**Kick-off: hospital disinfection and sweeping robot**

Hospitals want corridors and waiting areas disinfected and swept through the day without sending more staff into them. We will build a self-driving robot that sprays disinfectant mist, sweeps and collects dust, reads the temperature of people it meets, and talks to them through a touch screen. Plan for 200 a year.

What it has to do:

- Fit within 500 mm wide, 650 mm long and 1,400 mm high with the screen in any position. Weigh no more than 50 kg empty.
- Carry at least 6 litres of disinfectant, with a rated load of 8 kg.
- Drive at 1 m/s and work 4 hours on a charge at an average of 150 W.
- Climb 1:12 ramps, and stay put on them without power. Staff must then be able to free it and roll it away.
- Cross square 10 mm door sills forwards.
- Sweep a path at least 350 mm wide. Cleaners empty the dust without tools.
- Carry a touch screen of at least 12 inches that turns 50° to either side, 20° up and 5° down.
- Stay on all its wheels when someone pushes the middle of the screen with 50 N.
- Stop on contact anywhere across its front, and take 150 N in the middle of its low front without damage.
- Never drive down a stair. Have an emergency stop within reach of a standing adult.
- Keep mist away from a person at the screen, and keep any leak off the electrics.

It works indoors on hard floors that are often wet, and it is wiped down with disinfectant. It backs onto our existing 24 V charging station, whose two contacts are 44 mm apart and 55 mm above the floor.

Processes and suppliers are open.

The designer's answer:

**What the floor asks of the wheels**

Full, the robot weighs 42 + 8 = 50 kg. A 1:12 ramp pulls with 50 × 9.81 × 0.083 = 41 N, which is 1.7 N m at each of two 165 mm wheels. Sills ask for more, and they settle the wheel layout.

I want the centre of mass 70 mm ahead of the drive axle and the front wheels 212 mm ahead of it, so the front wheels carry about 180 N with a full tank. A 50 mm swivel castor there needs 180 × 1.33 = 240 N of push at a 10 mm step. That is all that the drive has at its peak. A 100 mm wheel needs 180 × 0.75 = 135 N. A swivel castor of that size would swing into the side brushes, so I use omni wheels, which need no swivel room.

The drive wheels and front wheels are rigid. Two 50 mm castors behind them ride on sprung, damped arms that give 15 mm. Rigid rear castors would lift the drive wheels off the floor on every sill.

The hub motors give 4 N m rated and 10 N m peak each, or 97 N and 242 N of push together. Each has a spring-applied 4 N m brake, and a pull handle in the back lifts both through cables.

**Liquid low, electrics above it**

The tank could stand above the electronics, close to the nozzles. That would lift 8 kg by about 220 mm, raise the full robot's centre of mass by 35 mm and put every leak over the boards. So the tank stands on the lower deck with its middle 330 mm up, and most of the electronics sit on the deck above.

Hoses between filler and tank climb through a 63 mm pipe. A tray under the filler and spray bar drains down this pipe and over the tank into a second tray under tank and pump. There a sensor stops the pump, and an overflow leads to the floor.

The three nozzles stand behind the neck and lean 36° back from upright, away from whoever faces the screen.

**A frame that stands without its covers**

A load-bearing shell would have to be opened to reach anything, and would lose its stiffness when opened. Instead a 5 mm steel chassis, three 3 mm aluminium decks and twelve 20 × 20 posts carry everything. The chassis is laser-cut, so notches for wheels, axle blocks and a low front sensor come with the outline.

The trunk's covers are 3 mm ABS and the head's 2.5 mm, vacuum formed and routed. At 200 a year this suits shells up to 800 mm tall better than large injection moulds or prints joined from several pieces. Forming asks for draft, so the rear skirt's flanks close in by 2.5° and the chest ledge falls 2° to the front.

**Sweeping between the wheels**

A 350 mm roller cannot lie between tyres whose inner faces are 296 mm apart. Two side brushes therefore sweep inward to a 168 mm roller. At 1,100 rpm its 50 mm diameter runs at 2.9 m/s and throws grit up a rubber lip. A throat of 171 × 8 mm carries the blower's 12 l/s at 8.8 m/s.

The dust bin is a drawer in the back, held by magnets. It is injection moulded in ABS, because its standpipe and finger pocket rise inside a thin-walled box. The nozzle, its sole and the bin's hood are sintered nylon, whose ducts and bosses would otherwise take several pieces each.

**A head that turns and nods**

The neck turns in two 35 × 47 × 7 bearings 33 mm apart. A 50 N push on the screen, up to 279 mm above their middle, loads the upper one with 25 + 50 × 279 / 33 = 448 N, against a static rating above 3 kN. A 0.35 N m gear motor through 24 and 80 teeth gives 1.17 N m. Swinging about 0.05 kg m² up to 60°/s in 0.2 s takes 0.26 N m.

For tilt, about 3.5 kg sits some 100 mm above the axis. At 25° that asks for 1.5 N m. A spur motor would need a brake to hold it, so I take a 3.5 N m worm gear motor, which locks itself. An Oldham coupling between motor and shaft forgives misalignment.

The 13.3 inch display is bonded to the face glass and floats on pegs in rubber grommets.

**Touch, edges and stopping**

A safety edge runs round the front, and two more run under the front corners. They stand 18 mm proud to the front and together span 414 mm. The front shell brings the corner edges in from ahead, past the ends of the front edge. If they began 10° further round the corners, about 12 mm would go unfelt on each side. So they begin where they face straight ahead, and leave 1 mm. The front edge sits on a rolled 3 mm aluminium strip, screwed to four blocks under the chassis. If the two middle blocks take 150 N and only the 12 mm of strip over each one bends, the stress is 75 × 29 / 18 = 121 MPa, below the 190 MPa or so at which this alloy yields.

A range sensor 346 mm up looks 25° down and meets the floor about 815 mm ahead of the front wheels. I estimate a stop from 1 m/s at 450 mm. Drop sensors near the wheels back it up at crawling speed.

The stop button stands on the top plate behind the head. It cuts brushes, blower and pump at once and brakes the wheels electrically. One second later the contactor opens and the spring brakes close.

**Bought parts and wiring**

Motors, wheels, sensors, computer, pump, blower, battery and relays are bought. The control board is our own. Battery and wheel cables climb the left side of the frame; brush, roller and floor sensor leads climb the right. Eight cable runs pass through the neck's 26 mm bore, where they can twist. Every deck hole for cables has a grommet.

**Building and servicing it**

The chassis gets its wheels, bumper, brushes and floor nozzle first, then the battery from behind. Each deck is fitted out on the bench and lowered on. Front shell, chest laser, rear skirt, drawer, top plate, spray bar and head follow, and the back shell closes last.

For service the back shell comes off with four screws. The chest laser must be unplugged before the front shell can leave. The battery comes out through the drawer's opening, after its rear strap is unscrewed.

**Check against the brief**

The model doesn't yet have the changes called for below: its drive wheels, front wheels, bumper and front cover are still unmoved, and it lacks the contact sensing above the edges, the second sensor watching the floor ahead, the larger battery, the longer roller and tyres proven on wet sills.

- **Envelope:** met. The base is 414 × 486 mm over bumpers and contacts. With the head turned and tilted, the worst is about 445 mm wide, 575 mm long and 1,265 mm high at the aerial tips. A fully turned head overhangs the bumper by 55 to 90 mm, depending on its tilt, so the robot travels with it straight: the control holds the wheels still whenever the pan encoder doesn't read straight ahead.
- **Mass:** met on the 42 kg estimate, to be weighed.
- **Liquid:** the tank holds 6.9 litres to the brim, within the 8 kg rating. Its upper float signals full at 5.9 to 6.6 litres, so 6 litres isn't shown until its switching point is worked out, and raised if need be.
- **Speed:** met. 695°/s at the wheel is 1 m/s.
- **Running time:** 24 V × 25 Ah / 150 W = 4.0 hours. That takes the whole charge of a new pack with no reserve for ageing, so it is missed as soon as the pack ages. A larger one has to be worked out, and is to be tested.
- **Ramps:** met, 1.7 N m a wheel against 4 N m from each motor and each brake. The bumper is 16 mm up where the ramp has risen 8 mm. Freeing by hand is met: the release handle lifts both brakes, and 41 N then holds the full robot on the ramp.
- **Sills:** to be tested. The front wheels' 135 N is inside the peak but above the rated push, and needs a tyre friction of about 0.5. The drive wheels then climb with 140 N × 39 mm = 5.5 N m each, also above the rating, and need 0.54, which a wet sill may not give. Before release a tyre with that grip, or larger wheels, must be found.
- **Sweeping:** to be tested. The brushes reach over 394 mm, but a strip 9 mm wide between each brush and the roller is left to the splay of the tufts. The roller must reach 9 mm further at each end. Emptying without tools is met.
- **Screen:** met, 13.3 inches, 60° each way, 25° up and 10° down.
- **50 N on the screen:** missed. Empty, the weight and the castor springs hold 28.8 + 3.2 = 32 N m, so the front wheels lift at about 30 N. The robot then leans back on its castors. Drive wheels some 70 mm further back would cure it, but would load the front wheels more on sills and need a longer tail for the castors. Before release the drive wheels must move back all the same, and the front wheels forward to keep their load down, along with the bumper and front cover close ahead of them. Both distances have to be worked out for 50 N × 1.08 m = 54 N m, within the 650 mm length.
- **Front contact:** missed in part. The edges feel a contact across the whole width but for 1 mm on each side, and one higher up isn't felt. Before release, contact sensing must cover the front up to the top of the head. How the front cover and the head can carry it has to be worked out. 150 N is met by the sum above.
- **Stairs:** missed. At 1 m/s the range sensor is alone, so before release a second one of another kind must watch the same floor and stop the robot by itself. Its kind, its place in the front and its own line to the wheel driver have to be worked out. Both are then to be tested on dark and shiny floors.
- **Emergency stop:** met, at about 0.93 m, within the 0.6 to 1.7 m of ISO 13850, and 0.33 m in from the front edge.
- **Mist and leaks:** the layout provides for both, and both are to be tested. The battery lies under the lower tray, so the overflow must keep up with a split hose.
- **Charging station:** met in position, contacts 44 mm apart and 55 mm up. The station's charging voltage must still be checked against what the LiFePO4 battery takes.
- **Wet floors and wiping:** not shown. Alcohol can craze ABS and acrylic, so covers and face glass must be tested with the hospitals' disinfectants, and the low motors' splash protection settled with their makers.
- **Temperature and talk:** a thermal camera, a microphone and two speakers are in the model. The camera's accuracy on people has to be worked out and tested.

design.py (build123d, millimetres) builds the pieces and their assembly, and ends with product, the parts list, where each made piece names the folder of its shop programs. Its other words: bodies: what moves as one, the first standing still; joins: how the copies of a body hold; joints: a tree, each at 0 in the pose drawn; stops: copies that meet at the end of a range; couples: gears, screws, belts and cables; followers: pushed along until they touch; rolls: how it runs on the floor; springs: their two ends; cables: drawn only; order: each copy with the way it comes from, and how far; show: about six seconds of the product at work; along: threaded on before the wire is fixed; carries: the load of its use; yearly: how many are made in a year; spec: the ratings, loads, sizes and flows of such a product; drives: what moves each axis; tools: tool points with their payload. Part 1 of 7:

FILE: design.py
import functools
import math

from build123d import *


UP = (Align.CENTER, Align.CENTER, Align.MIN)
DOWN = (Align.CENTER, Align.CENTER, Align.MAX)
SIDES = (1, -1)  # the robot's left and right; it faces -y
ABOVE, BELOW, AHEAD, BEHIND = (0, 0, 1), (0, 0, -1), (0, -1, 0), (0, 1, 0)


def pair(*points):
    """Each point and its twin on the other side."""
    return [(side * p[0], *p[1:]) for p in points for side in SIDES]


def grid(dx, dy, x=0, y=0):
    return [(x + i * dx / 2, y + j * dy / 2) for i in SIDES for j in SIDES]


def ring(r, angles, x=0, y=0):
    """Points round (x, y), in degrees from straight ahead."""
    return [(x + r * math.sin(math.radians(a)), y - r * math.cos(math.radians(a))) for a in angles]


def shifted(points, by):
    return [(x + by[0], y + by[1]) for x, y in points]


CLEAR = {3: 3.4, 4: 4.5, 5: 5.5, 6: 6.6, 10: 10.5}
PITCH = {3: 0.5, 4: 0.7, 5: 0.8, 6: 1, 8: 1.25, 10: 1.5, 12: 1.75}
GLUE, LEAD_IN, SLIP, TIGHT = 0.1, 0.5, 0.05, 0.01  # glue line, chamfer, play of a slip fit, interference of a bearing
DOWEL_D, DOWEL_L, DOWEL_OUT = 4, 12, 4  # ISO 2338, and how far it stands out of the piece that it is pressed into

# Castor, as sold
STEM_CASTOR_D = 50  # wheel diameter
STEM_CASTOR_W = 18  # tread width
STEM_CASTOR_H = 70  # height from the floor to the head's top
STEM_CASTOR_OFF = 22  # axle's distance from the swivel axis
STEM_CASTOR_HEAD = 36  # swivel head diameter
STEM_CASTOR_CUP = 4  # height of the head's fixed cup
STEM_CASTOR_T = 2  # sheet thickness of the fork
STEM_CASTOR_KING = 12  # diameter of the king pin
STEM_CASTOR_STEM = 10  # thread of the stem
STEM_CASTOR_STEML = 15  # stem length above the head
STEM_CASTOR_HUB = 22  # room between the fork's legs, the hub's length
STEM_CASTOR_AXLE = 6  # axle diameter

# Gear motor of the brushes and the pan joint, as sold
GEAR_MOTOR_SPUR_D = 37  # gearbox diameter
GEAR_MOTOR_SPUR_GEARS = 24  # gearbox length
GEAR_MOTOR_SPUR_CAN = 34.5  # motor diameter
GEAR_MOTOR_SPUR_CAN_L = 30.8  # motor length behind the gearbox
GEAR_MOTOR_SPUR_OFF = 7  # shaft from the gearbox's middle
GEAR_MOTOR_SPUR_SHAFT = 6  # shaft diameter
GEAR_MOTOR_SPUR_FLAT = 5.5  # shaft over its flat
GEAR_MOTOR_SPUR_SHAFT_L = 21  # shaft's end from the front
GEAR_MOTOR_SPUR_FLAT_L = 12  # length of the flat
GEAR_MOTOR_SPUR_BOSS = 12  # boss round the shaft, diameter
GEAR_MOTOR_SPUR_BOSS_H = 6  # boss height
GEAR_MOTOR_SPUR_RING = 31  # circle of the six M3 threads, diameter
GEAR_MOTOR_SPUR_ENCODER = 0  # length of the encoder, 0 without

# Tilt motor, as sold
WORM_GEAR_MOTOR_BOX_L = 58  # gearbox length
WORM_GEAR_MOTOR_BOX_W = 40  # gearbox width
WORM_GEAR_MOTOR_BOX_H = 33  # gearbox height
WORM_GEAR_MOTOR_END = 18  # from the shaft to the gearbox's far end
WORM_GEAR_MOTOR_MOTOR = 31.5  # motor diameter
WORM_GEAR_MOTOR_MOTOR_L = 52  # motor length
WORM_GEAR_MOTOR_SHAFT = 8  # output shaft's diameter
WORM_GEAR_MOTOR_OUT = 15  # shaft beyond the mounting face
WORM_GEAR_MOTOR_FLAT = 7  # shaft across its flat
WORM_GEAR_MOTOR_FLAT_L = 12  # length of the flat
WORM_GEAR_MOTOR_BACK = 0  # shaft beyond the other side (0 = one shaft end)
WORM_GEAR_MOTOR_BOSS = 13  # diameter of the bush round the shaft
WORM_GEAR_MOTOR_BOSS_H = 1  # height of that bush
WORM_GEAR_MOTOR_HX = 48  # fixing holes, along the gearbox
WORM_GEAR_MOTOR_HY = 30  # fixing holes, across
WORM_GEAR_MOTOR_SCREW = 4  # fixing thread, metric coarse
WORM_GEAR_MOTOR_DEEP = 6  # depth of the thread

# Motor of the roller brush, as sold
ROLLER_MOTOR_D = 36  # gearbox diameter
ROLLER_MOTOR_MOTOR = 35.8  # motor diameter
ROLLER_MOTOR_GEAR = 26.5  # gearbox length
ROLLER_MOTOR_CAN = 57  # motor length behind it
ROLLER_MOTOR_SHAFT = 8  # shaft diameter
ROLLER_MOTOR_FLAT = 7  # shaft thickness at the flat
ROLLER_MOTOR_CUT = 15  # length of the flat
ROLLER_MOTOR_E = 20  # shaft length from the front face
ROLLER_MOTOR_BOSS = 22  # centring boss diameter
ROLLER_MOTOR_BH = 2.5  # centring boss height
ROLLER_MOTOR_PCD = 28  # circle of the four M3 threads
ROLLER_MOTOR_DEEP = 7  # depth of the holes

# GT2 pulley and belt, as sold
PULLEY_TEETH = 20
PULLEY_OD = 12.22  # diameter over the teeth
PULLEY_GROOVE = (1.3, 1.12, 0.75)  # width at the mouth and at the bottom, depth
PULLEY_FACE = 7  # width between the flanges
PULLEY_FD = 16  # diameter of flanges and hub
PULLEY_FT = 1  # flange thickness
PULLEY_HUBL = 7  # hub length
BELT_PITCH, BELT_W, BELT_TEETH = 2, 6, 79
BELT_BACK, BELT_LAND = 0.376, 0.254  # outside and inside the pitch line
BELT_TOOTH = [(0.216, 0.706), (0.481, 0.471), (0.68, 0)]  # half a tooth: along the belt from its middle, depth below the land

# Shoulder screw ISO 7379, as sold
SHOULDER_SCREW_D = 10  # shoulder diameter
SHOULDER_SCREW_L = 40  # shoulder length
SHOULDER_SCREW_M = 8  # thread
SHOULDER_SCREW_B = 13  # thread length, neck included
SHOULDER_SCREW_NECK = (6.25, 2.8)  # diameter, length
SHOULDER_SCREW_HEAD = (16, 7, 5)  # diameter, height, key

# Stop button, as sold
EMERGENCY_STOP_D = 22  # threaded body in the hole
EMERGENCY_STOP_COLLAR = 29.5  # collar diameter
EMERGENCY_STOP_COLLAR_H = 11  # collar height
EMERGENCY_STOP_HEAD = 40  # mushroom head diameter
EMERGENCY_STOP_HEAD_H = 19  # head height
EMERGENCY_STOP_RISE = 39  # head's top above the panel, without a key
EMERGENCY_STOP_TRAVEL = 5  # travel to the latch
EMERGENCY_STOP_KEY_D = 0  # lock barrel in the head, 0 for twist release
EMERGENCY_STOP_PANEL = 2  # panel thickness that it is drawn for
EMERGENCY_STOP_MAX_PANEL = 5  # thickest panel
EMERGENCY_STOP_NUT = 29  # fixing ring diameter
EMERGENCY_STOP_NUT_H = 6  # fixing ring height
EMERGENCY_STOP_DEEP = 47  # depth behind the panel's front, without solder tabs
EMERGENCY_STOP_BLOCK_W = 10  # width of one contact block
EMERGENCY_STOP_BLOCK_L = 38  # length of the contact blocks
EMERGENCY_STOP_BLOCKS = 2  # contact blocks side by side
EMERGENCY_STOP_SCREW = 5.5  # head of a terminal screw, turned from behind (0: solder tabs)
EMERGENCY_STOP_TERM_W = 0  # solder tab's width (0: screw terminals)
EMERGENCY_STOP_TERM_T = 0  # solder tab's thickness
EMERGENCY_STOP_TERM_L = 0  # solder tab's length

# Speaker, as sold
SPEAKER_FRAME_W = 52  # frame's width, both ways
SPEAKER_FRAME_DEEP = 32  # depth behind the flange
SPEAKER_FRAME_CUT = 48  # cut-out
SPEAKER_FRAME_PITCH = 42  # between the screw holes, both ways
SPEAKER_FRAME_HOLE = 3.4  # screw hole
SPEAKER_FRAME_TRAY = 18  # basket depth
SPEAKER_FRAME_MAG = 40  # magnet diameter
SPEAKER_FRAME_MAG_T = 8  # magnet thickness
SPEAKER_FRAME_MAG_ID = 20  # magnet's hole
SPEAKER_FRAME_PLATE = 3  # thickness of each steel plate at the magnet

# Ring terminal, as sold
RING_TERMINAL_HOLE = 5.3  # hole in the ring
RING_TERMINAL_B = 9.5  # ring's outer diameter
RING_TERMINAL_T = 0.8  # ring thickness
RING_TERMINAL_F = 7.3  # from the stud's axis to the sleeve
RING_TERMINAL_H = 10.5  # sleeve length
RING_TERMINAL_BARREL = 4.0  # barrel's outer diameter; its bore is BARREL - 2 T
RING_TERMINAL_BARRELL = 4.8  # barrel length
RING_TERMINAL_SLEEVE = 4.9  # sleeve diameter before crimping

# Push-in fitting of the spray bar, G1/8, as sold
PUSH_IN_FITTING_TUBE = 6  # tube outside diameter
PUSH_IN_FITTING_D = 9.73  # thread diameter, major
PUSH_IN_FITTING_PITCH = 0.907  # thread pitch
PUSH_IN_FITTING_LT = 6  # thread length
PUSH_IN_FITTING_HEX = 13  # width across flats
PUSH_IN_FITTING_HEX_H = 5  # height of the hexagon
PUSH_IN_FITTING_BODY = 11.8  # body diameter
PUSH_IN_FITTING_H = 16.5  # height of the body over the seat
PUSH_IN_FITTING_COLLAR = 2.5  # height of the release collar over the body
PUSH_IN_FITTING_INSERT = 17  # depth that the tube goes in, from the collar's top
PUSH_IN_FITTING_ORIFICE = 4.5  # narrowest bore

# Trunk and skirt
WALL, SEAM = 3, 0.8  # formed ABS covers and the gap between them
HEM_Z = 35
FOOT_R, FOOT_Z = 206, 110  # the trunk is upright up to here, then a cone
SHOULDER_R, SHOULDER_Z, SHOULDER_SLOPE, SHOULDER_EDGE = 184, 875, 9, 11
TRUNK_LEAN = math.degrees(math.atan2(FOOT_R - SHOULDER_R, SHOULDER_Z - FOOT_Z))
WAIST_Z, COLLAR_Z = 447, 832  # seams
SEAM_BEAD, SEAM_WEB, SEAM_LAP = 1, 2, 3  # a T-shaped seal lies behind each seam, its bead squeezed by a fifth in the gap
LOBE_X, LOBE_Y, LOBE_R, LOBE_BLEND = 145, -88, 57, 45
LOBE_Z = (100, 220)  # where the lobes fade into the trunk
ARCH_X, ARCH_Y, ARCH_Z, ARCH_R = 116, -50, 50, 8  # the hem is cut higher over each brush
HUMP_Y, HUMP_R, HUMP_DRAFT, FLANK_LEAN = 260, 112, 2.5, 1.55
HUMP_Z = (286, 376)
RUN_OUT = 12  # the skin runs on past its trim line
LEDGE_DRAFT, SCOOP_EDGE = 2, 8
SCOOP = [(-68, 624), (-76, 728), (-215, 790)]  # back wall and roof of the chest scoop, y and z
SCOOP_R = (16, 70)
TOP_OPENING_R, TOP_PLATE_R, TOP_PLATE_T = 157, 169, 2
SHOULDER = Location((0, 0, SHOULDER_Z), (SHOULDER_SLOPE, 0, 0))
TOP = SHOULDER * Location((0, 0, -WALL - TOP_PLATE_T))  # the top plate's underside

# Openings: z, width, height of each slot down the front
LASER_SLOT, CAMERA_SLOT, RANGE_SLOT, TOE_SLOT = (266, 72, 18), (145, 74, 14), (346, 32, 14), (62, 46, 20)
RANGE_NOSE, RANGE_DIP, RANGE_SUNK = (22, 8), 25, 2.6  # the range sensor looks down at the floor, 820 ahead of the front wheels
HOLDER_NOSE, HOLDER_WALL, SENSOR_L = 5, 2, 16
DOCK_SLOT = (270, 46, 20)  # in the skirt, over the charging contacts
WINDOW_T, WINDOW_SUNK = 2, 0.4
SONAR_D, SONAR_L, SONAR_RIM = 22, 24, 25
FRONT_SONARS = [(0, 306), (0, 538)]  # degrees from straight ahead, height
SIDE_SONARS = [(68, 400), (-68, 400)]
REAR_SONARS = [(150, 410), (-150, 410)]
MIC_D, MIC_Z = 8, 575
VENT_Y, VENT_Z, VENT_L, VENT_H = 118, 250, 88, 26  # air outlet in each side of the hump
VENT_HOLE, VENT_PITCH, GRILLE_T = 22, 26, 2
HATCH_W, HATCH_Z, HATCH_R, HATCH_GAP = 164, (71, 250), 10, 1  # passes the dust bin, and after it the battery
HATCH_MAGNETS, MAGNET_D, MAGNET_T = [*pair((45, 241)), (68, 233)], 6, 3  # two hold the hatch, the third closes the bin switch
PULL_Z, PULL = 140, (76, 26)  # a finger slot at the bin's half height draws it out
DRAIN_Y, DRAIN_Z = 59, 250  # the tank's drain, in the left flank
RELEASE_AT, RELEASE_L, RELEASE_GRIP = (180, 410), 45, (60, 12, 22)  # the handle that lifts both brakes, in the back
LOUVRE_L, LOUVRE_H, LOUVRE_Z = 84, 6, range(472, 641, 14)
BLADE_ARC, BLADE_OUT, BLADE_T, BLADE_CHEEK = 15, 10, 2.4, 0.9  # a blade hangs over each slot at 45 degrees; arc and cheeks in degrees
AIR_W, AIR_Z, AIR_FALL, AIR_WALL, AIR_FLANGE = 112, (473, 650), 5, 2, 7  # the duct behind the slots; its floor falls to the lowest one
MIST_Y, MIST_L, MIST_W, MIST_T = 70, 102, 26, 2  # the dark cover round the nozzles
MIST_OPENING, MIST_SCREWS = (80, 21, 1.5), pair((46.5, 0))
NOZZLE_X, NOZZLE_LEAN = (-20, 0, 20), 45  # the nozzles lean back, so that the mist leaves behind the robot, clear of its head

# Frame
CHASSIS_Z, CHASSIS_T, CHASSIS_GAP = 70, 5, 8
FLOOR_Z = CHASSIS_Z + CHASSIS_T
DECK_T, DECK_Z = 3, (225, 447, 828)
DECK_TOP = [z + DECK_T for z in DECK_Z]
DECK_R = (192, 188, 176)
POST, POST_BORE, POST_THREAD = 20, 4.2, 14  # 20 x 20 slot profile
POSTS = (pair((108, -104), (152, 198)), pair((142, -72), (95, 118)), pair((128, -38), (70, 125)))
POST_FOOT = (FLOOR_Z, *DECK_TOP[:2])
LUG_W, LUG_L, LUG_H, LUG_HOLE, INSERT_L = 18, 24, 16, 16, 6  # the hole is measured from the bonded end
FLANK_LUG_Y, CORNER_LUG_ANGLES = -46, (160, -160)
WAIST_LUG_ANGLES, TOP_LUG_ANGLES = (72, -72, 135, -135), (80, -80)
LUG_FLOAT = 5  # a cover stands on its base lugs; the upper ones lie this far under their decks, and are located by the ends of their screws
SHELL_ANGLES, SHELL_BLOCK_W, SHELL_THREAD, SHELL_HOLE = (120, -120), 12, 9, 5  # the back shell is screwed on from outside
CLINCH = {3: (4.2, 6.3, 1.5), 4: (5.4, 7.9, 2)}  # self-clinching nuts: hole, body, height
CLINCH_HOLE = CLINCH[4][0]
LOWER_WAYS = [(150, -36, 30), (-150, -36, 30), (-44, -122, 30), (88, 205, 20), (-88, 205, 20)]  # cable holes: x, y, diameter
MIDDLE_WAYS = [(152, -6, 30), (-152, -6, 30), (-66, -142, 30), (-150, 46, 30), (-120, 100, 20)]
UPPER_WAYS = [(24, 26, 30), (40, 118, 20)]
FLOOR_WAYS = [*pair((85, 236, 14), (165, -48, 14)), (-92, 4, 14)]
GROMMET_SIZES = {  # hole, bore, flange, panel
    "Large grommet": (30, 26, 34, DECK_T), "Small grommet": (20, 16, 24, DECK_T), "Floor grommet": (14, 10, 16.5, CHASSIS_T), "Display grommet": (9, 6, 11, 3), "Fan grommet": (8, 5, 11, 2),
}  # fmt: skip
BOND_AT = (122, 4)
BRACKET_T, HEAVY_T = 2, 3
BRIDGE_X, BRIDGE_W, BRIDGE_SPAN, BRIDGE_FOOT, BRIDGE_SCREW = 135, 24, 45, 24, 24

# Wheels and suspension
# It stands rigidly on the drive wheels and the front wheels, with its centre of mass 70 ahead of the axle.
# The rear castors ride on sprung, damped arms: they give way on sills and ramps, and stop it from tipping back.
WHEEL_D, WHEEL_W, TRACK, AXLE_Y = 165, 44, 340, 86
AXLE_Z = WHEEL_D / 2
AXLE_D, AXLE_FLAT, AXLE_THREAD, AXLE_END = 16, 7, 12, 11
BRAKE_D, BRAKE_L, BRAKE_GLAND, GLAND_ANGLE = 87, 20.5, 6, 35
LEVER_R, LEVER_W, LEVER_T = 72, 12, 3  # the brake's hand release
ARM_X, ARM_T, ARM_END, PIVOT_Y, PIVOT_Z = 114, 20, 13, -28, 110
OMNI_Y, OMNI_D, OMNI_ROLLER, OMNI_COUNT, OMNI_HUB = -126, 100, (19, 30), 6, 24  # the front wheels, with two rows of rollers
BEAM, BEAM_SCREWS, BEAM_THREAD, OMNI_PLAY = (106, 20, 30), pair((30, 0)), 15, 0.2
CASTORS, CASTOR_WELL = pair((ARM_X, 194)), 56
ARM_L, ARM_TOP, ARM_UNDER = CASTORS[0][1] - PIVOT_Y, ARM_T / 2, PIVOT_Z - ARM_T / 2
LONG_NUT_H = ARM_UNDER - CHASSIS_Z  # a long nut and a bolt hold each stem under its arm
BUFFER_D, BUFFER_H = 12, 3
AXLE_BLOCK_L, AXLE_BLOCK_FOOT, AXLE_BOSS_W, AXLE_BOSS_TOP = 98, 14, 36, ARM_UNDER - BUFFER_H
AXLE_RELIEF, AXLE_SCREWS = 5, pair((32, 0), (43, 0))  # a relief on each side of the boss clears the edge of the chassis
PIN_D, PIN_HEAD, BUSH_D, BUSH_L, BUSH_FLANGE, BUSH_TIGHT = 10, 14, 12, 10, 1, 0.05
CLEVIS_IN, CLEVIS_L, CLEVIS_EAR, CLEVIS_SCREW = ARM_T + 2 * BUSH_FLANGE + 0.6, 45, 11, 13
CLEVIS_OUT, CLEVIS_PIN = CLEVIS_IN + 2 * HEAVY_T, (4, PIVOT_Z - FLOOR_Z)
CLIP_D, CLIP_T = 8, 1  # DIN 6799
SPRING_ARM, SPRING_D, SPRING_WIRE, SPRING_COILS, SPRING_FREE = 155, 26, 3, 16, 104  # 15 N on each castor, 47 N at full bump
SPRING_Y = PIVOT_Y + SPRING_ARM
SEAT_T, SEAT_SPIGOT, SEAT_TIP, SEAT_FLOOR = 3, 44, 12, 10
SPRING_Z = PIVOT_Z + ARM_TOP + SEAT_T
SPRING_FITTED = DECK_Z[0] - SEAT_T - SPRING_Z
SWING = (0, 4)  # the castor rises by 15
DAMPERS, DAMPER_D, DAMPER_L, DAMPER_ROD, DAMPER_STROKE = pair((ARM_X, 165)), 16, 78, 5, (-1, 14)  # they brake the arms' rise, and let them fall freely

# Sweeper
BRUSH_R, BRUSH_TOP, BRUSH_BACK = 52, 28, 8
HUB_D, HUB_TOP, HUB_FLANGE_D, HUB_FLANGE_T, HUB_SET_Z = 18, 65, 40, 6, 59
BRUSH_SCREWS = ring(14.5, (0, 120, 240))
MOTOR_SHAFT_D, MOTOR_FLAT, MOTOR_BOSS = GEAR_MOTOR_SPUR_SHAFT, GEAR_MOTOR_SPUR_FLAT - GEAR_MOTOR_SPUR_SHAFT / 2, GEAR_MOTOR_SPUR_BOSS
MOTOR_SCREWS = ring(GEAR_MOTOR_SPUR_RING / 2, (60, 120, 240, 300), 0, -GEAR_MOTOR_SPUR_OFF)
DUCT_Y, DUCT_W, DUCT_L = 154, 50, 26
DUCT_WALL, DUCT_FLANGE, DUCT_SCREWS = 3, 3.6, pair((58, 164), (79, 24))
ROLLER_Y, ROLLER_D, ROLLER_L, ROLLER_CORE, ROLLER_ROWS = 110, 50, 168, 22, 6  # its underside runs backward at 2.9 m/s, and throws grit up the lip
ROLLER_Z, MOTOR_RISE = ROLLER_D / 2, 10  # the motor lies higher than the roller
ROLLER_BEARING, ROLLER_FLANGE_D, ROLLER_FLANGE_T = (8, 12, 3.5), 13.6, 0.8  # SMF128-2RS, with the flanges inside the chamber
ROLLER_COLLAR_D, ROLLER_COLLAR_X = 9, ROLLER_L / 2 + 0.5  # the shoulders for the inner rings
CHAMBER_R, CHAMBER_WALL, CHAMBER_X, CHAMBER_SIDE, THROAT = 27, 2.5, 85.5, 4, 8  # 12 l/s rise in the throat at 8.8 m/s
SOLE_Z, SOLE_EAR, SOLE_BOSS, SOLE_SCREWS = 14, 4, 10, pair((70, 77), (40, 152))  # the sole clears a bevelled door sill, and comes off to clean the roller
RAMP, LIP_T, LIP_TOP = 7, 2, 19  # the sole's back runs this far forward from the throat down
TROUGH, TROUGH_WALL = (19.2, 91, 32), 2  # round the belt
STRIP, STRIP_GAP = (3, 48), 1  # a brush strip closes each side down to the floor
INLET_D, INLET_SLOT, INLET_PITCH = 50, 4, 7  # the blower draws through slots that no finger passes
BIN_SWITCH = (10, 24, 7)
BIN_W, BIN_L, BIN_H, BIN_WALL, BIN_PIPE, BIN_STEP, BIN_DRAFT = 140, 142, 143, 2.5, 80, 3, 1
BIN_RAKE, BIN_LEDGE, BIN_POCKET = 5, 114, (84, 20, 90)  # its rim falls toward the front, and meets the gasket only in the last 17 of its way in
FILTER, FILTER_SEAL = (130, 132, 14), 3  # the bin squeezes the foam edge by a third
GASKET, GASKET_RIM, GASKET_T, GASKET_SQUEEZE = (141, 144), 12, 5, 1.5  # soft open-cell foam, 10 kPa as squeezed
HOOD_PLAY, HOOD_CHEEK, HOOD_LOW, HOOD_PEG = 0.8, 3, 201, 8
HOOD_SHORT = 25  # the cheeks end short of the hood's front, so that the rear strap slides off the battery
BIN_Y = HUMP_Y - WALL - BIN_L / 2
BUMPER_ANGLE, BUMPER_Z, BUMPER_R, BUMPER_DEEP = 40, (16, 34), 200, 24  # it stands 18 proud; a stop from 0.15 m/s on a wet floor takes 15
BUMPER_WALL, BUMPER_NOSE, BUMPER_LEAD = 2, 7, 3
CARRIER_T, CARRIER_TOP, CARRIER_HOLE, CARRIER_ARC, CARRIER_ANGLES = 3, 68, 6, 44, (13, -13, 42, -42)  # screwed to blocks under the chassis
CARRIER_NOTCH = (54, 48)  # for the toe sensor: width, floor
WING_Y, WING_R, WING_Z, WING_ARC = -101, 38, 31, (0, 96)  # the same edge runs on under each lobe, 18 proud ahead and out to the full width; it slides in 1 beside the front one's end
WING_WALL, WING_SHELF, WING_RIM_ARC, WING_PLAY = 4, (51, 55), (15, 90), 0.4

# Bought units: place on the deck, size, screw holes, screw
BATTERY_Y, BATTERY = 4, (152, 168, 124)
STRAP_W, STRAP_FOOT, STRAP_REACH, STRAP_LIP, STRAP_HOLES = 100, 21, 46, 18, pair((40, 14.5))  # from the end of the pack
PAD, PAD_GAP = (100, 36, 3), 2  # foam under straps and band, squeezed by a third
STRAP_SCREWS = [(x, BATTERY_Y + end * (BATTERY[1] / 2 + y)) for end in SIDES for x, y in STRAP_HOLES]
TANK_Y, TANK, TANK_WALL, TANK_EDGE = 10, (240, 170, 200), 4, 20
BAND_W, BAND_SUNK, BAND_RAMP = 40, 4, 15
BAND_SCREWS = grid(TANK[0] + 21, 20, 0, TANK_Y)
SUMP = (40, 38, 36)  # a flat boss low in each side of the tank
TAILS = {  # spin-welded to the tank: place, face, hole, outside, bore, length; the upper two reach 50 above the middle deck, for their clips
    "Filler tail": ((86, 60), ABOVE, 20, 17, 14, 72),
    "Breather tail": ((60, 60), ABOVE, 14, 9, 6, 72),
    "Hose tail": ((-TANK[0] / 2, DRAIN_Y), (-1, 0, 0), 10, 4.4, 3, 18),
    "Drain tail": ((TANK[0] / 2, DRAIN_Y), (1, 0, 0), 14, 9, 6, 18),
}
# Every wet joint stands over a tray or in the shaft. The top tray drains down the shaft into the drip tray, and that through a pipe to the floor.
TRAY_T, TRAY_H, TRAY_R, TRAY_EDGE, TRAY_DRAFT = 2, 14, 10, 4, 3
TRAY_OUTLINE = [(125, -79), (125, -15), (176, -15), (176, 100), (-122, 100), (-122, 171), (-182, 171), (-182, -15), (-125, -15), (-125, -79)]
TANK_Z = DECK_TOP[0] + TRAY_T
OVERFLOW_AT, OVERFLOW_D, OVERFLOW_WALL, OVERFLOW_Z = (110, -68), 12, 1, (50, TANK_Z + 2)  # it stands 2 above the tray's floor, so that the sensor is wetted first
LEAK_AT, LEAK = (-162, 8), (14, 24, 7)
HOSE_AT, HOSE_SHAFT_D, HOSE_SHAFT_WALL, HOSE_SHAFT_Z = (80, 64), 63, 2, (438, DECK_TOP[2] + TRAY_T)
TOP_TRAY_R, TOP_TRAY_ARM = 38, (-58, 72, 48)  # round the shaft; the arm under the spray bar: end, middle, width
LEVEL_AT, LEVEL_HOLE, LEVEL_HEAD, LEVEL_STEM, LEVEL_FLOATS = (-66, -40), 25, 10, 188, (14, 164)  # floats for full and nearly empty
LEVEL_ROD, BUNG_TIGHT = 8, 1
UNITS = {
    "Blower": ((0, 160), (96, 96, 42), grid(78, 56), 4),
    "Pump": ((-152, 124), (52, 86, 44), grid(38, 60), 4),
    "Plane laser": ((0, -162), (50, 50, 26), grid(38, 38), 3),
    "Host computer": ((-55, -68), (114, 104, 50), grid(84, 116), 4),
    "Wheel driver": ((62, -48), (96, 128, 32), grid(60, 140), 4),
    "Safety relay": ((28, 76), (23, 68, 85), [(0, 40), (0, -40)], 4),
    "Edge relay": ((124, -97), (20, 40, 60), [(0, 25), (0, -25)], 4),
    "Contactor": ((140, 46), (36, 38, 46), [(0, 25), (0, -25)], 4),
    "Fuse holder": ((89, 142), (20, 48, 24), [(0, 30), (0, -30)], 4),
    "Charge guard": ((-89, 142), (20, 48, 24), [(0, 30), (0, -30)], 4),
}
FLOOR_UNITS, LOWER_UNITS = ("Fuse holder", "Charge guard"), ("Blower", "Pump", "Plane laser")
MIDDLE_UNITS = [name for name in UNITS if name not in FLOOR_UNITS + LOWER_UNITS]
UNIT_THREAD, EAR_W, EAR_T = 8, 10, 2  # the units on chassis and middle deck have ears, and are screwed down from above
BOARD_AT, BOARD, BOARD_HOLES, BOARD_LIFT = (-60, 45), (130, 84, 1.6), grid(120, 74), 10
PLUGS = {  # the middle of each keyed header on the control board
    **{name: (-49.5 + 11 * k, 35) for k, name in enumerate(("blower", "pump", "right brush", "left brush", "roller", "pan motor", "tilt motor", "display", "spatial laser", "plane laser"))},
    **{name: (-46 + 13 * k, -35) for k, name in enumerate(("front sensors", "tank level", "pan encoder", "tilt encoder", "host", "wheel driver", "edge relay", "fan"))},
    "leak sensor": (-59, -24), "floor sensors": (-59, -10), "side sensors": (-59, 8), "bin switch": (-59, 22), "supply": (58, 16), "safety relay": (58, -3), "host supply": (58, -18),
}  # fmt: skip
SIDE_DROPS, REAR_DROP = pair((102, -148), (185, -20), (171, 187)), (0, 205)  # ahead of and outside each wheel, and behind each tyre
DROP, DROP_HOLES, DROP_LEAD = (28, 14, 12.6), pair((10, 0)), 7
BLOCK_Y, BLOCK, BLOCK_SCREWS = 240, (100, 16, 26), pair((42, 0))
CONTACT_X, CONTACT_Z, CONTACT_D, CONTACT_HEAD, CONTACT_SHANK, CONTACT_THREAD = 22, 55, 16, 14, 28, 13
CONTACT_HOLE = CONTACT_D + 2
CAMERA, CAMERA_Y, CAMERA_HOLES = (90, 25, 25), -167, pair((13, 0))
STAND_W, STAND_FOOT, STAND_SCREWS = 40, 32, pair((10, 20))
LIDAR_Y, LIDAR_Z, LIDAR_D, LIDAR_H, LIDAR_BAND = -128, 627, 90, 74, (12, 58)
LIDAR_SCREWS = ring(26, (60, 180, 300))
PLUG_D, PLUG_L, PLUG_BORE, PLUG_GROOVE = 24, 11, 16, (22, 5)  # the laser's foot plugs into a socket on the shelf, through the ledge
PLUG_BOSS_D, PLUG_BOSS_H, PLUG_FLANGE_D, PLUG_FLANGE_T, PLUG_DOWEL = 40, 7, 66, 3, ring(16.5, [0])
RECEIVER_D, RECEIVER_H, RECEIVER_PILOT, RECEIVER_SCREWS = 56, 12, (30, 2.5), pair((22, 0))
LOCK_ANGLE, LOCK_Z = 145, 6  # its lock screw points between the posts, out of the open back
SHELF_W, SHELF_Y, SHELF_FOOT, SHELF_TOP, SHELF_SCREWS = 76, -161, 28, 72, pair((26, 18))
PANEL_Y, PANEL_W, PANEL_H, PANEL_FOOT, PANEL_SCREWS = 138, 126, 208, 28, pair((50, 18))
FAN, FAN_T, FAN_HOLES, FAN_Z, FAN_FILTER_T, FAN_LEAD = 80, 25, 71.5, 68, 5, (-49, 88)
SPEAKER_X, SPEAKER_Z = 28, 167
ANGLE_Y, ANGLE_W, ANGLE_FOOT, ANGLE_H, ANGLE_SCREWS = HUMP_Y - WALL - MAGNET_T, 120, 42, 22, pair((30, -32))
STOP_AT, SWITCH_AT, FILLER_AT, PANEL_HOLE, FILLER_D, CAP_D = (84, 108), (24, 20), (88, 56), 22.3, 40, 32  # the stop button stands beside the mist, the filler over the shaft
FILLER_DEEP, FILLER_PORTS = 38, {"Filler tail": (8, -15), "Breather tail": (-12, -8)}  # for the hose to each: x, and the height of its mouth in the neck
BAR, GALLERY_Z, GALLERY_D, PORT_THREAD = (58, 20, 25), -16, 8.8, 9
ELBOW_THREAD, ELBOW_H, ELBOW_L, NOZZLE_THREAD = 10, 6, 9, 5

# Neck
NECK_Y, NECK_WALL = -92, 2.5
NECK_ROWS = [(61, 840), (55, 858), (44, 880), (35, 902), (33, 922), (33, 944)]  # radius, height
NECK_SCREWS = ring(43, (60, 180, 300))
NECK_BORE, NECK_ROOF, NECK_CONE, SEAL_D, SEAL_H, SEAL_TIGHT = 42, 3, 16, 48, 7, 0.6  # a V-ring on the sleeve runs on the roof of the cover
NECK_ON_TOP = (TOP.inverse() * Location((0, NECK_Y, NECK_ROWS[1][1]))).position.Y

# Pan joint
PAN_BEARING = (35, 47, 7)  # 6807
PAN_SLIP = 0.02  # the sleeve slides into its bearings, with retaining compound
HOUSING_D, HOUSING_H, HOUSING_FLANGE_D, HOUSING_FLANGE_T = 56, 40, 76, 6
HOUSING_Z = DECK_TOP[2] - HOUSING_H
HOUSING_RING = 33
HOUSING_SCREWS = ring(HOUSING_RING, (72.5, -72.5, 150, -150))  # the heads of the front two stop the pan, 3 degrees past its range
PAN_STOP = ring(HOUSING_RING, [0])
SLEEVE_D, SLEEVE_BORE, SLEEVE_Z, SLEEVE_TOP, CABLE_EDGE = 38, 26, 777, 974, 1
CIRCLIP_D, CIRCLIP_T = 33, 1.5  # DIN 471, 35
CIRCLIP_TOP = HOUSING_Z - 0.2  # its groove stands clear of the lower bearing
MODULE, GEAR_TEETH, PINION_TEETH, TOOTH_W, BACKLASH = 1, 80, 24, 8, 0.1
GEAR_BOSS, GEAR_HUB_D, GEAR_HUB_H, PINION_HUB_D, PINION_HUB_H = 4.6, 50, 12, 16, 7
GEAR_H, GEAR_SCREW_HOLE = GEAR_BOSS + TOOTH_W + GEAR_HUB_H, 4.1
GEAR_SCREW_Z = GEAR_H - GEAR_HUB_H / 2
PINION_Y = NECK_Y + MODULE * (GEAR_TEETH + PINION_TEETH) / 2
RING_D, RING_H, READER_LIFT, READER_HOLES = 50, 8, 40, [(-46, 7), (-46, -7)]
PAN_RANGE = (-60, 60)

# Tilt joint
TILT_AHEAD, TILT_Z, TILT_POSE = 34, 975, 12
TILT_RANGE = (TILT_POSE - 25, TILT_POSE + 10)  # 25 up and 10 down from upright
KNUCKLE_Z, KNUCKLE_H, KNUCKLE_W, KNUCKLE_NOSE, KNUCKLE_SCREW_Z = 952, 38, 50, 14, 11
TILT_BEARING = (15, 28, 7)  # 6902
SHAFT_D, SHAFT_MID, SHAFT_ENDS = 18, 26, (35, 50)
STUB_D, STUB_L, STUB_FLAT = 12, 13, 5  # the end that the coupling grips
COUPLING_X, COUPLING_D, COUPLING_L, COUPLING_HUB = 39, 30, 33, 11
STOP_PIN_R, STOP_POCKET_R, STOP_POCKET = 18.5, 20, (18, 4)  # a dowel in each cheek runs in a pocket of the knuckle, and stops the tilt 3 degrees past its range
SHROUD_R, SHROUD_W, SHROUD_WALL, SHROUD_EYE, SHROUD_ARC = 68, 70, 2.5, 27, (-25, 40)  # it fills the notch in the head's back at every tilt
SHROUD_BOSS, SHROUD_SCREW_Z, SHROUD_THREAD = (14, 3), 7, 8
CHEEK_T, CHEEK_W, CHEEK_SCREW, CHEEK_THREAD, ENCODER_HOLES = 10, 46, 14, 12, [(0, 18.5), (0, -18.5)]
WORM_X, WORM_SHAFT_D = 75, WORM_GEAR_MOTOR_SHAFT
WORM_HOLES = grid(WORM_GEAR_MOTOR_HX, WORM_GEAR_MOTOR_HY, WORM_GEAR_MOTOR_END - WORM_GEAR_MOTOR_BOX_L / 2, 0)
MOUNT_Y, MOUNT_W, MOUNT_FOOT, MOUNT_SCREWS = 11, 64, 28, [(18, 20), (18, -20)]

# Head; its pieces have x across, y up the face and z out of it, from the tilt axis
HEAD = Location((0, NECK_Y - TILT_AHEAD, TILT_Z), (90 - TILT_POSE, 0, 0))
HEAD_W, HEAD_H, HEAD_MID, HEAD_WIDEST = 380, 288, 77, 140
HEAD_ARCS = (1000, 440, 900)  # brow, cheeks, chin
HEAD_CORNERS = (54, 106)  # upper, lower
HEAD_WALL, HEAD_SPLIT, HEAD_FRONT, HEAD_BACK = 2.5, 40, 60, -72
HEAD_TUCK, HEAD_BACK_CORNERS = (85, 85, 45), (36, 60)  # how brow, cheeks and chin draw in to the back
RIM_EDGE, GLASS_INSET, GLASS_T = 7, 9, 2
NOTCH_W, NOTCH_TOP = 76, 26  # its end stays 25 from the neck
CROWN_Z, CROWN_ROWS, CROWN_WALL = -14, [(172, 70, 40), (205, 62, 38), (232, 46, 33), (254, 30, 24), (266, 16, 14)], 2.5  # y, half width, half depth
CROWN_LENS_Y, CROWN_LENS_D, CROWN_WAY_D = 233, 14, 12
AERIAL_FROM, AERIAL_WAY, AERIAL_L, AERIAL_HOLE = (98, 156, 10), (0.5, 0.72, -0.48), 112, 6.5
AERIAL_FOOT, AERIAL_STUD = 12, 10
DISPLAY_Y, DISPLAY, VESA = 98, (300, 178, 14), 75  # 13.3 inch panel on VESA 75
DISPLAY_OPENING = (DISPLAY[0] + 2, DISPLAY[1] + 2, 6)
PEG_D, PEG_L, PEG_STUD = 6, 12, 6  # it is laminated to the face glass on the bench, and floats on pegs in the head plate's grommets
PLATE_T = 3
PLATE_Z = HEAD_FRONT - HEAD_WALL - LUG_H - PLATE_T
RIM_LUGS = pair((70, -29), (163, 130))
PILLARS, PILLAR_AF, PILLAR_THREAD = pair((72, 122), (26, 72)), 10, 10
PILLAR_L = PLATE_Z - HEAD_BACK - HEAD_WALL
FACE_CAMERA_Y, FACE_CAMERA_D = 199, 8


def at(point, axis=ABOVE, across=None):
    """A place whose z points along axis."""
    axis = Vector(axis).normalized()
    across = Vector(across) if across else Vector(0, 1, 0) if abs(axis.X) > 0.9 else Vector(1, 0, 0)
    return Plane(point, across - axis * across.dot(axis), axis).location


def radial(angle):
    return Vector(*ring(1, [angle])[0], 0)


def drill(points, d, plane=Plane.XY, depth=None):
    """Holes in the piece that is being built: through all, or to a depth under the plane."""
    with Locations(plane), Locations(*points):
        Cylinder(d / 2, depth or 1000, align=DOWN if depth else (Align.CENTER,) * 3, mode=Mode.SUBTRACT)


def drill_up(points, d, depth):
    """Blind holes from the underside, z = 0."""
    with Locations(*points):
        Cylinder(d / 2, depth, align=UP, mode=Mode.SUBTRACT)


def folded(points, t):
    """The section of a bent strip about its middle line, with an inside radius of one thickness."""
    with BuildSketch(mode=Mode.PRIVATE) as section:
        with BuildLine():
            FilletPolyline(*points, radius=1.5 * t)
        trace(line_width=t)
    return section.sketch


def turned(profile):
    """A round piece about z from its half section, radius and height."""
    with BuildPart() as piece:
        with BuildSketch(Plane.XZ):
            Polygon(*profile, align=None)
        revolve(axis=Axis.Z)
    return piece.part


# ---------------------------------------------------------------- skin


def trunk_r(z):
    return FOOT_R - (FOOT_R - SHOULDER_R) * max(z - FOOT_Z, 0) / (SHOULDER_Z - FOOT_Z)


def hump_x(y, inset=0):
    return FOOT_R - inset - y * math.tan(math.radians(HUMP_DRAFT))


def front_plan(inset):
    r, flank = FOOT_R - inset, LOBE_X + LOBE_R - inset
    with BuildSketch(mode=Mode.PRIVATE) as plan:
        Circle(r)
        with Locations(*pair((LOBE_X, LOBE_Y))):
            Circle(LOBE_R - inset)
        Polygon((-r, 0), (-flank, LOBE_Y), (flank, LOBE_Y), (r, 0), align=None)
        fillet(plan.vertices().filter_by(lambda v: v.Y < LOBE_Y - LOBE_R / 2), LOBE_BLEND + inset)
    return plan.sketch


def rear_plan(inset):
    back = HUMP_Y - inset
    with BuildSketch(mode=Mode.PRIVATE) as plan:
        Polygon((hump_x(0, inset), 0), (hump_x(back, inset), back), (-hump_x(back, inset), back), (-hump_x(0, inset), 0), align=None)
        fillet(plan.vertices().group_by(Axis.Y)[-1], HUMP_R - inset)
    return plan.sketch


@functools.cache
def half_body(side, inset):
    """The front (-1) or rear (1) half: the plan of the base, with its lobes or its hump, fades into the round trunk."""
    (low, high), flatten, top = (LOBE_Z, 0, COLLAR_Z) if side < 0 else (HUMP_Z, 0.6, WAIST_Z)
    count, steps, step = 48, 12, 20
    line = Wire([e for e in (front_plan if side < 0 else rear_plan)(inset).edges() if e.center().Y * side > 1])
    plan = sorted((line @ (k / count) for k in range(count + 1)), key=lambda p: math.atan2(abs(p.Y), p.X))
    fade = [(low + (high - low) * (k / steps + flatten * math.sin(2 * math.pi * k / steps) / (2 * math.pi)), (1 + math.cos(math.pi * k / steps)) / 2) for k in range(steps + 1)]
    bottom, top = HEM_Z - 3 * RUN_OUT, top + 3 * RUN_OUT
    below, above = round((low - bottom) / step), round((top - high) / step)
    rows = [(bottom + (low - bottom) * k / below, 1) for k in range(below)] + fade + [(high + (top - high) * k / above, 0) for k in range(1, above + 1)]
    sections = []
    for z, share in rows:
        r = trunk_r(z) - inset
        base = [Vector(p.X * r / (FOOT_R - inset), p.Y, z) for p in plan]
        trunk = [Vector(r * math.cos(math.pi * k / count), side * r * math.sin(math.pi * k / count), z) for k in range(count + 1)]
        flare = r + RUN_OUT * math.tan(math.radians(HUMP_DRAFT))
        points = [Vector(flare, -side * RUN_OUT, z), *(b * share + t * (1 - share) for b, t in zip(base, trunk)), Vector(-flare, -side * RUN_OUT, z)]
        sections.append(Wire([Edge.make_spline(points, parameters=list(range(len(points)))), Edge.make_line(points[-1], points[0])]))
    return Solid.make_loft(sections)


def kept(side, low, high):
    """What is left of a formed cover after trimming: its side of the upright seam, between two heights."""
    return Solid.make_box(4 * FOOT_R, 2 * HUMP_Y, high - low, Plane((-2 * FOOT_R, side * (SEAM / 2 + HUMP_Y) - HUMP_Y, low)))


@functools.cache
def front_body(inset):
    """The front half with the scoop in which the 3D laser stands."""
    front = -2 * FOOT_R
    ledge = (front, SCOOP[0][1] + (front - SCOOP[0][0]) * math.tan(math.radians(LEDGE_DRAFT)))
    with BuildPart() as body:
        add(half_body(-1, inset))
        with BuildSketch(Plane.YZ) as scoop:
            Polygon(ledge, *SCOOP, (front, SCOOP[-1][1]), align=None)
            for corner, radius in zip(SCOOP, SCOOP_R):
                fillet(scoop.vertices().sort_by_distance((*corner, 0))[0], radius)
            if inset:
                offset(amount=inset)
        extrude(amount=2 * FOOT_R, both=True, mode=Mode.SUBTRACT)
        brink = body.edges().filter_by(lambda e: e.geom_type != GeomType.LINE and ledge[1] - WALL < (e @ 0.5).Z < COLLAR_Z and (e @ 0.5).Y < 0)
        fillet(brink, SCOOP_EDGE - inset)
    return body.part


def trunk(inset, low, high):
    return Solid.make_cone(trunk_r(low) - inset, trunk_r(high) - inset, high - low, Plane((0, 0, low), AHEAD, ABOVE))


@functools.cache
def shoulder_body(inset):
    with BuildPart() as body:
        add(trunk(inset, COLLAR_Z - RUN_OUT, SHOULDER_Z + FOOT_R))
        split(bisect_by=Plane(SHOULDER).offset(-inset), keep=Keep.BOTTOM)
        fillet(body.faces().filter_by(GeomType.PLANE).sort_by(Axis.Z)[-1].edges(), SHOULDER_EDGE - inset)
    return body.part


def head_outline(inset, tuck=0.0):
    """Four arcs with round corners; tuck runs from 0 at the rim to 1 at the flat of the back."""
    brow, cheek, chin = (r - inset - t * tuck for r, t in zip(HEAD_ARCS, HEAD_TUCK))
    with BuildSketch(mode=Mode.PRIVATE) as outline:
        with Locations((0, HEAD_MID + HEAD_H / 2 - HEAD_ARCS[0])):
            Circle(brow)
        with Locations((0, HEAD_MID - HEAD_H / 2 + HEAD_ARCS[2])):
            Circle(chin, mode=Mode.INTERSECT)
        for side in SIDES:
            with Locations(Location((side * (HEAD_W / 2 - HEAD_ARCS[1]), HEAD_WIDEST), 90)):
                Circle(cheek, mode=Mode.INTERSECT)
        corners = outline.vertices().group_by(Axis.Y)
        for row, rim, back in zip((corners[-1], corners[0]), HEAD_CORNERS, HEAD_BACK_CORNERS):
            fillet([outline.vertices().sort_by_distance(v)[0] for v in row], rim - inset - (rim - back) * tuck)
    return outline.face()


@functools.cache
def head_dome(inset):
    depth, turns = HEAD_SPLIT - HEAD_BACK - inset, [math.radians(a) for a in range(0, 91, 10)]
    return Solid.make_loft([Pos(0, 0, HEAD_SPLIT - depth * math.sin(t)) * head_outline(inset * math.cos(t), 1 - math.cos(t)).outer_wire() for t in turns])


@functools.cache
def rim_body(inset):
    lean = math.tan(math.radians(3))
    with BuildPart() as body:
        loft([Pos(0, 0, z) * head_outline(inset + (z - HEAD_SPLIT) * lean) for z in (HEAD_SPLIT - RUN_OUT, HEAD_FRONT - inset)], ruled=True)
        fillet(body.faces().sort_by(Axis.Z)[-1].edges(), RIM_EDGE - inset)
    return body.part


def crown_body(inset):
    rows = [*CROWN_ROWS[:-1], (CROWN_ROWS[-1][0] - inset, *CROWN_ROWS[-1][1:])]
    with BuildPart() as body:
        loft([Plane((0, y, CROWN_Z), (1, 0, 0), BEHIND) * Face(Wire.make_ellipse(a - inset * 1.2, b - inset * 1.1)) for y, a, b in rows])
        if not inset:
            fillet(body.faces().sort_by(Axis.Y)[-1].edges(), 2 * CROWN_WALL)
    return body.part


def leaves(body, start, way):
    """The place where a line from inside comes out through a body's skin."""
    return at(max((p for p, _ in body.find_intersection_points(Axis(start, way))), key=Vector(way).dot), way)


def on_trunk(angle, z, out=0.0):
    return at(radial(angle) * (trunk_r(z) + out) + Vector(0, 0, z), radial(angle), radial(angle + 90))


def on_cone(angle, z):
    """Square to the trunk's wall."""
    return at(on_trunk(angle, z).position, radial(angle) + Vector(0, 0, math.tan(math.radians(TRUNK_LEAN))))


def shell_screws():
    """On the middle of each block."""
    return [on_cone(angle, z + LUG_H / 2 + WALL * math.tan(math.radians(TRUNK_LEAN))) for z in SHELL_BLOCK_Z for angle in SHELL_ANGLES]


def flank_place(side, y, z):
    x = hump_x(y) * trunk_r(z) / FOOT_R
    way = radial(side * (90 + HUMP_DRAFT)) + Vector(0, 0, math.tan(math.radians(FLANK_LEAN)))
    return at((side * x, y, z), way, Vector(ABOVE).cross(way))


def vent_place(side):
    return flank_place(side, VENT_Y, VENT_Z)


def drain_place():
    return flank_place(1, DRAIN_Y, DRAIN_Z)


def vent_holes():
    return [vent_place(side) * Location((k * VENT_PITCH, 0, 0)) for side in SIDES for k in (-1, 0, 1)]


@functools.cache
def aerial_places():
    """Square to the shell, with x toward the lean of the whip."""
    ways = pair(AERIAL_WAY)
    spots = [leaves(head_dome(0), start, way).position for start, way in zip(pair(AERIAL_FROM), ways)]
    return [at(spot, min(head_dome(0).faces(), key=lambda f: f.distance_to(spot)).normal_at(spot), way) for spot, way in zip(spots, ways)]


@functools.cache
def crown_lens_place():
    return leaves(crown_body(0), (0, CROWN_LENS_Y, CROWN_Z), ABOVE)


def crown_way_place():
    return leaves(head_dome(0), (0, HEAD_MID, CROWN_Z), BEHIND)


def through_wall(place, d, reach=8):
    with Locations(place):
        Cylinder(d / 2, 2 * reach, mode=Mode.SUBTRACT)


LEDGE_HOLE = at((0, LIDAR_Y, SCOOP[0][1] - WALL)), PLUG_BOSS_D + 4  # for the laser's foot


def make_front_shell():
    with BuildPart() as shell:
        add(front_body(0))
        add(kept(-1, HEM_Z, COLLAR_Z - SEAM), mode=Mode.INTERSECT)
        add(front_body(WALL), mode=Mode.SUBTRACT)
        with BuildSketch(Plane.XZ.offset(-ARCH_Y)):
            for z, width, height in (LASER_SLOT, CAMERA_SLOT, RANGE_SLOT, TOE_SLOT):
                with Locations((0, z)):
                    SlotOverall(width, height)
            with Locations(*pair((ARCH_X + LOBE_R, 0))):
                RectangleRounded(2 * LOBE_R, 2 * ARCH_Z, ARCH_R)
        extrude(amount=FOOT_R, mode=Mode.SUBTRACT)
        for angle, z in FRONT_SONARS + SIDE_SONARS:
            through_wall(on_trunk(angle, z), SONAR_D)
        through_wall(on_trunk(0, MIC_Z), MIC_D)
        through_wall(*LEDGE_HOLE)
    return shell.part

def make_rear_skirt():
    with BuildPart() as skirt:
        thicken(half_body(1, WALL).faces().sort_by(SortBy.AREA)[-1], WALL)
        add(kept(1, HEM_Z, WAIST_Z - SEAM), mode=Mode.INTERSECT)
        with BuildSketch(Plane.XZ.offset(-HUMP_Y)):  # hatch, dock sensor and charging contacts
            with Locations((0, sum(HATCH_Z) / 2)):
                RectangleRounded(HATCH_W, HATCH_Z[1] - HATCH_Z[0], HATCH_R)
            with Locations((0, DOCK_SLOT[0])):
                SlotOverall(*DOCK_SLOT[1:])
        extrude(amount=2 * WALL, both=True, mode=Mode.SUBTRACT)
        for x, z in pair((CONTACT_X, CONTACT_Z)):
            through_wall(at((x, HUMP_Y, z), BEHIND), CONTACT_HOLE)
        for place in vent_holes():
            through_wall(place, VENT_HOLE)
        for angle, z in REAR_SONARS:
            through_wall(on_trunk(angle, z), SONAR_D)
        for place in (drain_place(), on_cone(*RELEASE_AT)):
            through_wall(place, PANEL_HOLE)
    return skirt.part


def make_back_shell():
    with BuildPart() as shell:
        add(trunk(0, WAIST_Z, COLLAR_Z))
        add(trunk(WALL, WAIST_Z, COLLAR_Z), mode=Mode.SUBTRACT)
        add(kept(1, WAIST_Z, COLLAR_Z - SEAM), mode=Mode.INTERSECT)
        with BuildSketch(Plane.XZ):  # louvres for fan and speakers
            with Locations(*[(0, z) for z in LOUVRE_Z]):
                SlotOverall(LOUVRE_L, LOUVRE_H)
        extrude(amount=-FOOT_R, mode=Mode.SUBTRACT)
        for place in shell_screws():
            through_wall(place, SHELL_HOLE)
    return shell.part


def make_louvre_hood():
    """Built at the front of the trunk. Each blade sheds mist and run-off clear of its slot"""
    low, high = LOUVRE_Z[0] + LOUVRE_H / 2 - BLADE_OUT, LOUVRE_Z[-1] + LOUVRE_H / 2 + BLADE_T + 1
    with BuildPart() as hood:
        with BuildSketch(bow_end(BLADE_ARC)):
            for z in LOUVRE_Z:
                with Locations((trunk_r(z) - 1, z + LOUVRE_H / 2 + 1)):
                    Polygon((0, 0), (BLADE_OUT, -BLADE_OUT), (BLADE_OUT, BLADE_T - BLADE_OUT), (0, BLADE_T), align=None)
        revolve(axis=Axis.Z, revolution_arc=2 * BLADE_ARC)
        for start in (BLADE_ARC, BLADE_CHEEK - BLADE_ARC):
            with BuildSketch(bow_end(start)):
                Polygon((trunk_r(low) - 1, low), (trunk_r(low) + BLADE_OUT, low), (trunk_r(high) + BLADE_OUT, high - BLADE_OUT), (trunk_r(high) - 1, high + 1), align=None)
            revolve(axis=Axis.Z, revolution_arc=BLADE_CHEEK)
        add(trunk(-GLUE, WAIST_Z, COLLAR_Z), mode=Mode.SUBTRACT)
    return hood.part


AIR_Y, AIR_MID, AIR_H = PANEL_Y + BRACKET_T + GASKET_T - GASKET_SQUEEZE, sum(AIR_Z) / 2, AIR_Z[1] - AIR_Z[0]


def air_way(grow):
    low, high = AIR_Z[0] - grow, AIR_Z[1] + grow
    with BuildPart() as way:
        with BuildSketch(Plane.YZ):
            Polygon((AIR_Y, low), (FOOT_R, low - (FOOT_R - AIR_Y) * math.tan(math.radians(AIR_FALL))), (FOOT_R, high), (AIR_Y, high), align=None)
        extrude(amount=AIR_W / 2 + grow, both=True)
    return way.part


def make_air_duct():
    """Bonded into the back shell; it closes on the fan panel's gasket, and parts the slots from the electrics"""
    with BuildPart() as duct:
        add(air_way(AIR_WALL))
        with Locations((0, AIR_Y + AIR_WALL / 2, AIR_MID)):
            Box(AIR_W + 2 * AIR_FLANGE, AIR_WALL, AIR_H + 2 * AIR_FLANGE)
        add(air_way(0), mode=Mode.SUBTRACT)
        add(trunk(WALL + GLUE, WAIST_Z, COLLAR_Z), mode=Mode.INTERSECT)
    return duct.part


def make_duct_gasket():
    with BuildPart() as gasket:
        with BuildSketch():
            RectangleRounded(AIR_W + 2 * AIR_FLANGE, AIR_H + 2 * AIR_FLANGE, 3)
            Rectangle(AIR_W, AIR_H, mode=Mode.SUBTRACT)
        extrude(amount=GASKET_T)
    return gasket.part


def wall_band(heights, outer, inner):
    """A section along the trunk's wall, between two insets."""
    return [(trunk_r(z) - outer, z) for z in heights] + [(trunk_r(z) - inner, z) for z in heights[::-1]]


def level_seal(seam, bead, start):
    """Behind a level seam, from start degrees past the left flank round the back; its bead begins at a height."""
    web = WALL + 2 * GLUE
    with BuildPart() as seal:
        with BuildSketch(bow_end(-90 - start)):
            Polygon(*wall_band((bead, bead + SEAM_BEAD), LEAD_IN, web + 1), align=None)
            Polygon(*wall_band((seam - SEAM - SEAM_LAP, seam + SEAM_LAP - GLUE), web, web + SEAM_WEB), align=None)
        revolve(axis=Axis.Z, revolution_arc=180 - 2 * start if start else 360)
    return seal.part


def make_collar_seal():
    return level_seal(COLLAR_Z, COLLAR_Z - SEAM_BEAD, 0)


def make_waist_seal():
    return level_seal(WAIST_Z, WAIST_Z - SEAM, 1.2)


def side_seal(side):
    """Bonded to the front shell's upright edge; skirt and back shell close on it."""
    heights, web = (HEM_Z, FOOT_Z, COLLAR_Z - SEAM - SEAM_LAP - GLUE), WALL + 2 * GLUE
    with BuildPart() as seal:
        for front, outer, inner, width in ((-SEAM / 2, LEAD_IN, web + 1, SEAM_BEAD), (-SEAM / 2 - SEAM_LAP, web, web + SEAM_WEB, SEAM + 2 * SEAM_LAP)):
            with BuildSketch(Plane.XZ.offset(-front)):
                Polygon(*[(side * r, z) for r, z in wall_band(heights, outer, inner)][::side], align=None)
            extrude(amount=width, dir=BEHIND)
    return seal.part


def make_shoulder_rim():
    with BuildPart() as rim:
        add(shoulder_body(0))
        add(shoulder_body(WALL), mode=Mode.SUBTRACT)
        split(bisect_by=Plane.XY.offset(COLLAR_Z), keep=Keep.TOP)
        with BuildSketch(Plane.XY.offset(COLLAR_Z)):
            Circle(TOP_OPENING_R)
        extrude(amount=FOOT_R, mode=Mode.SUBTRACT)
    return rim.part
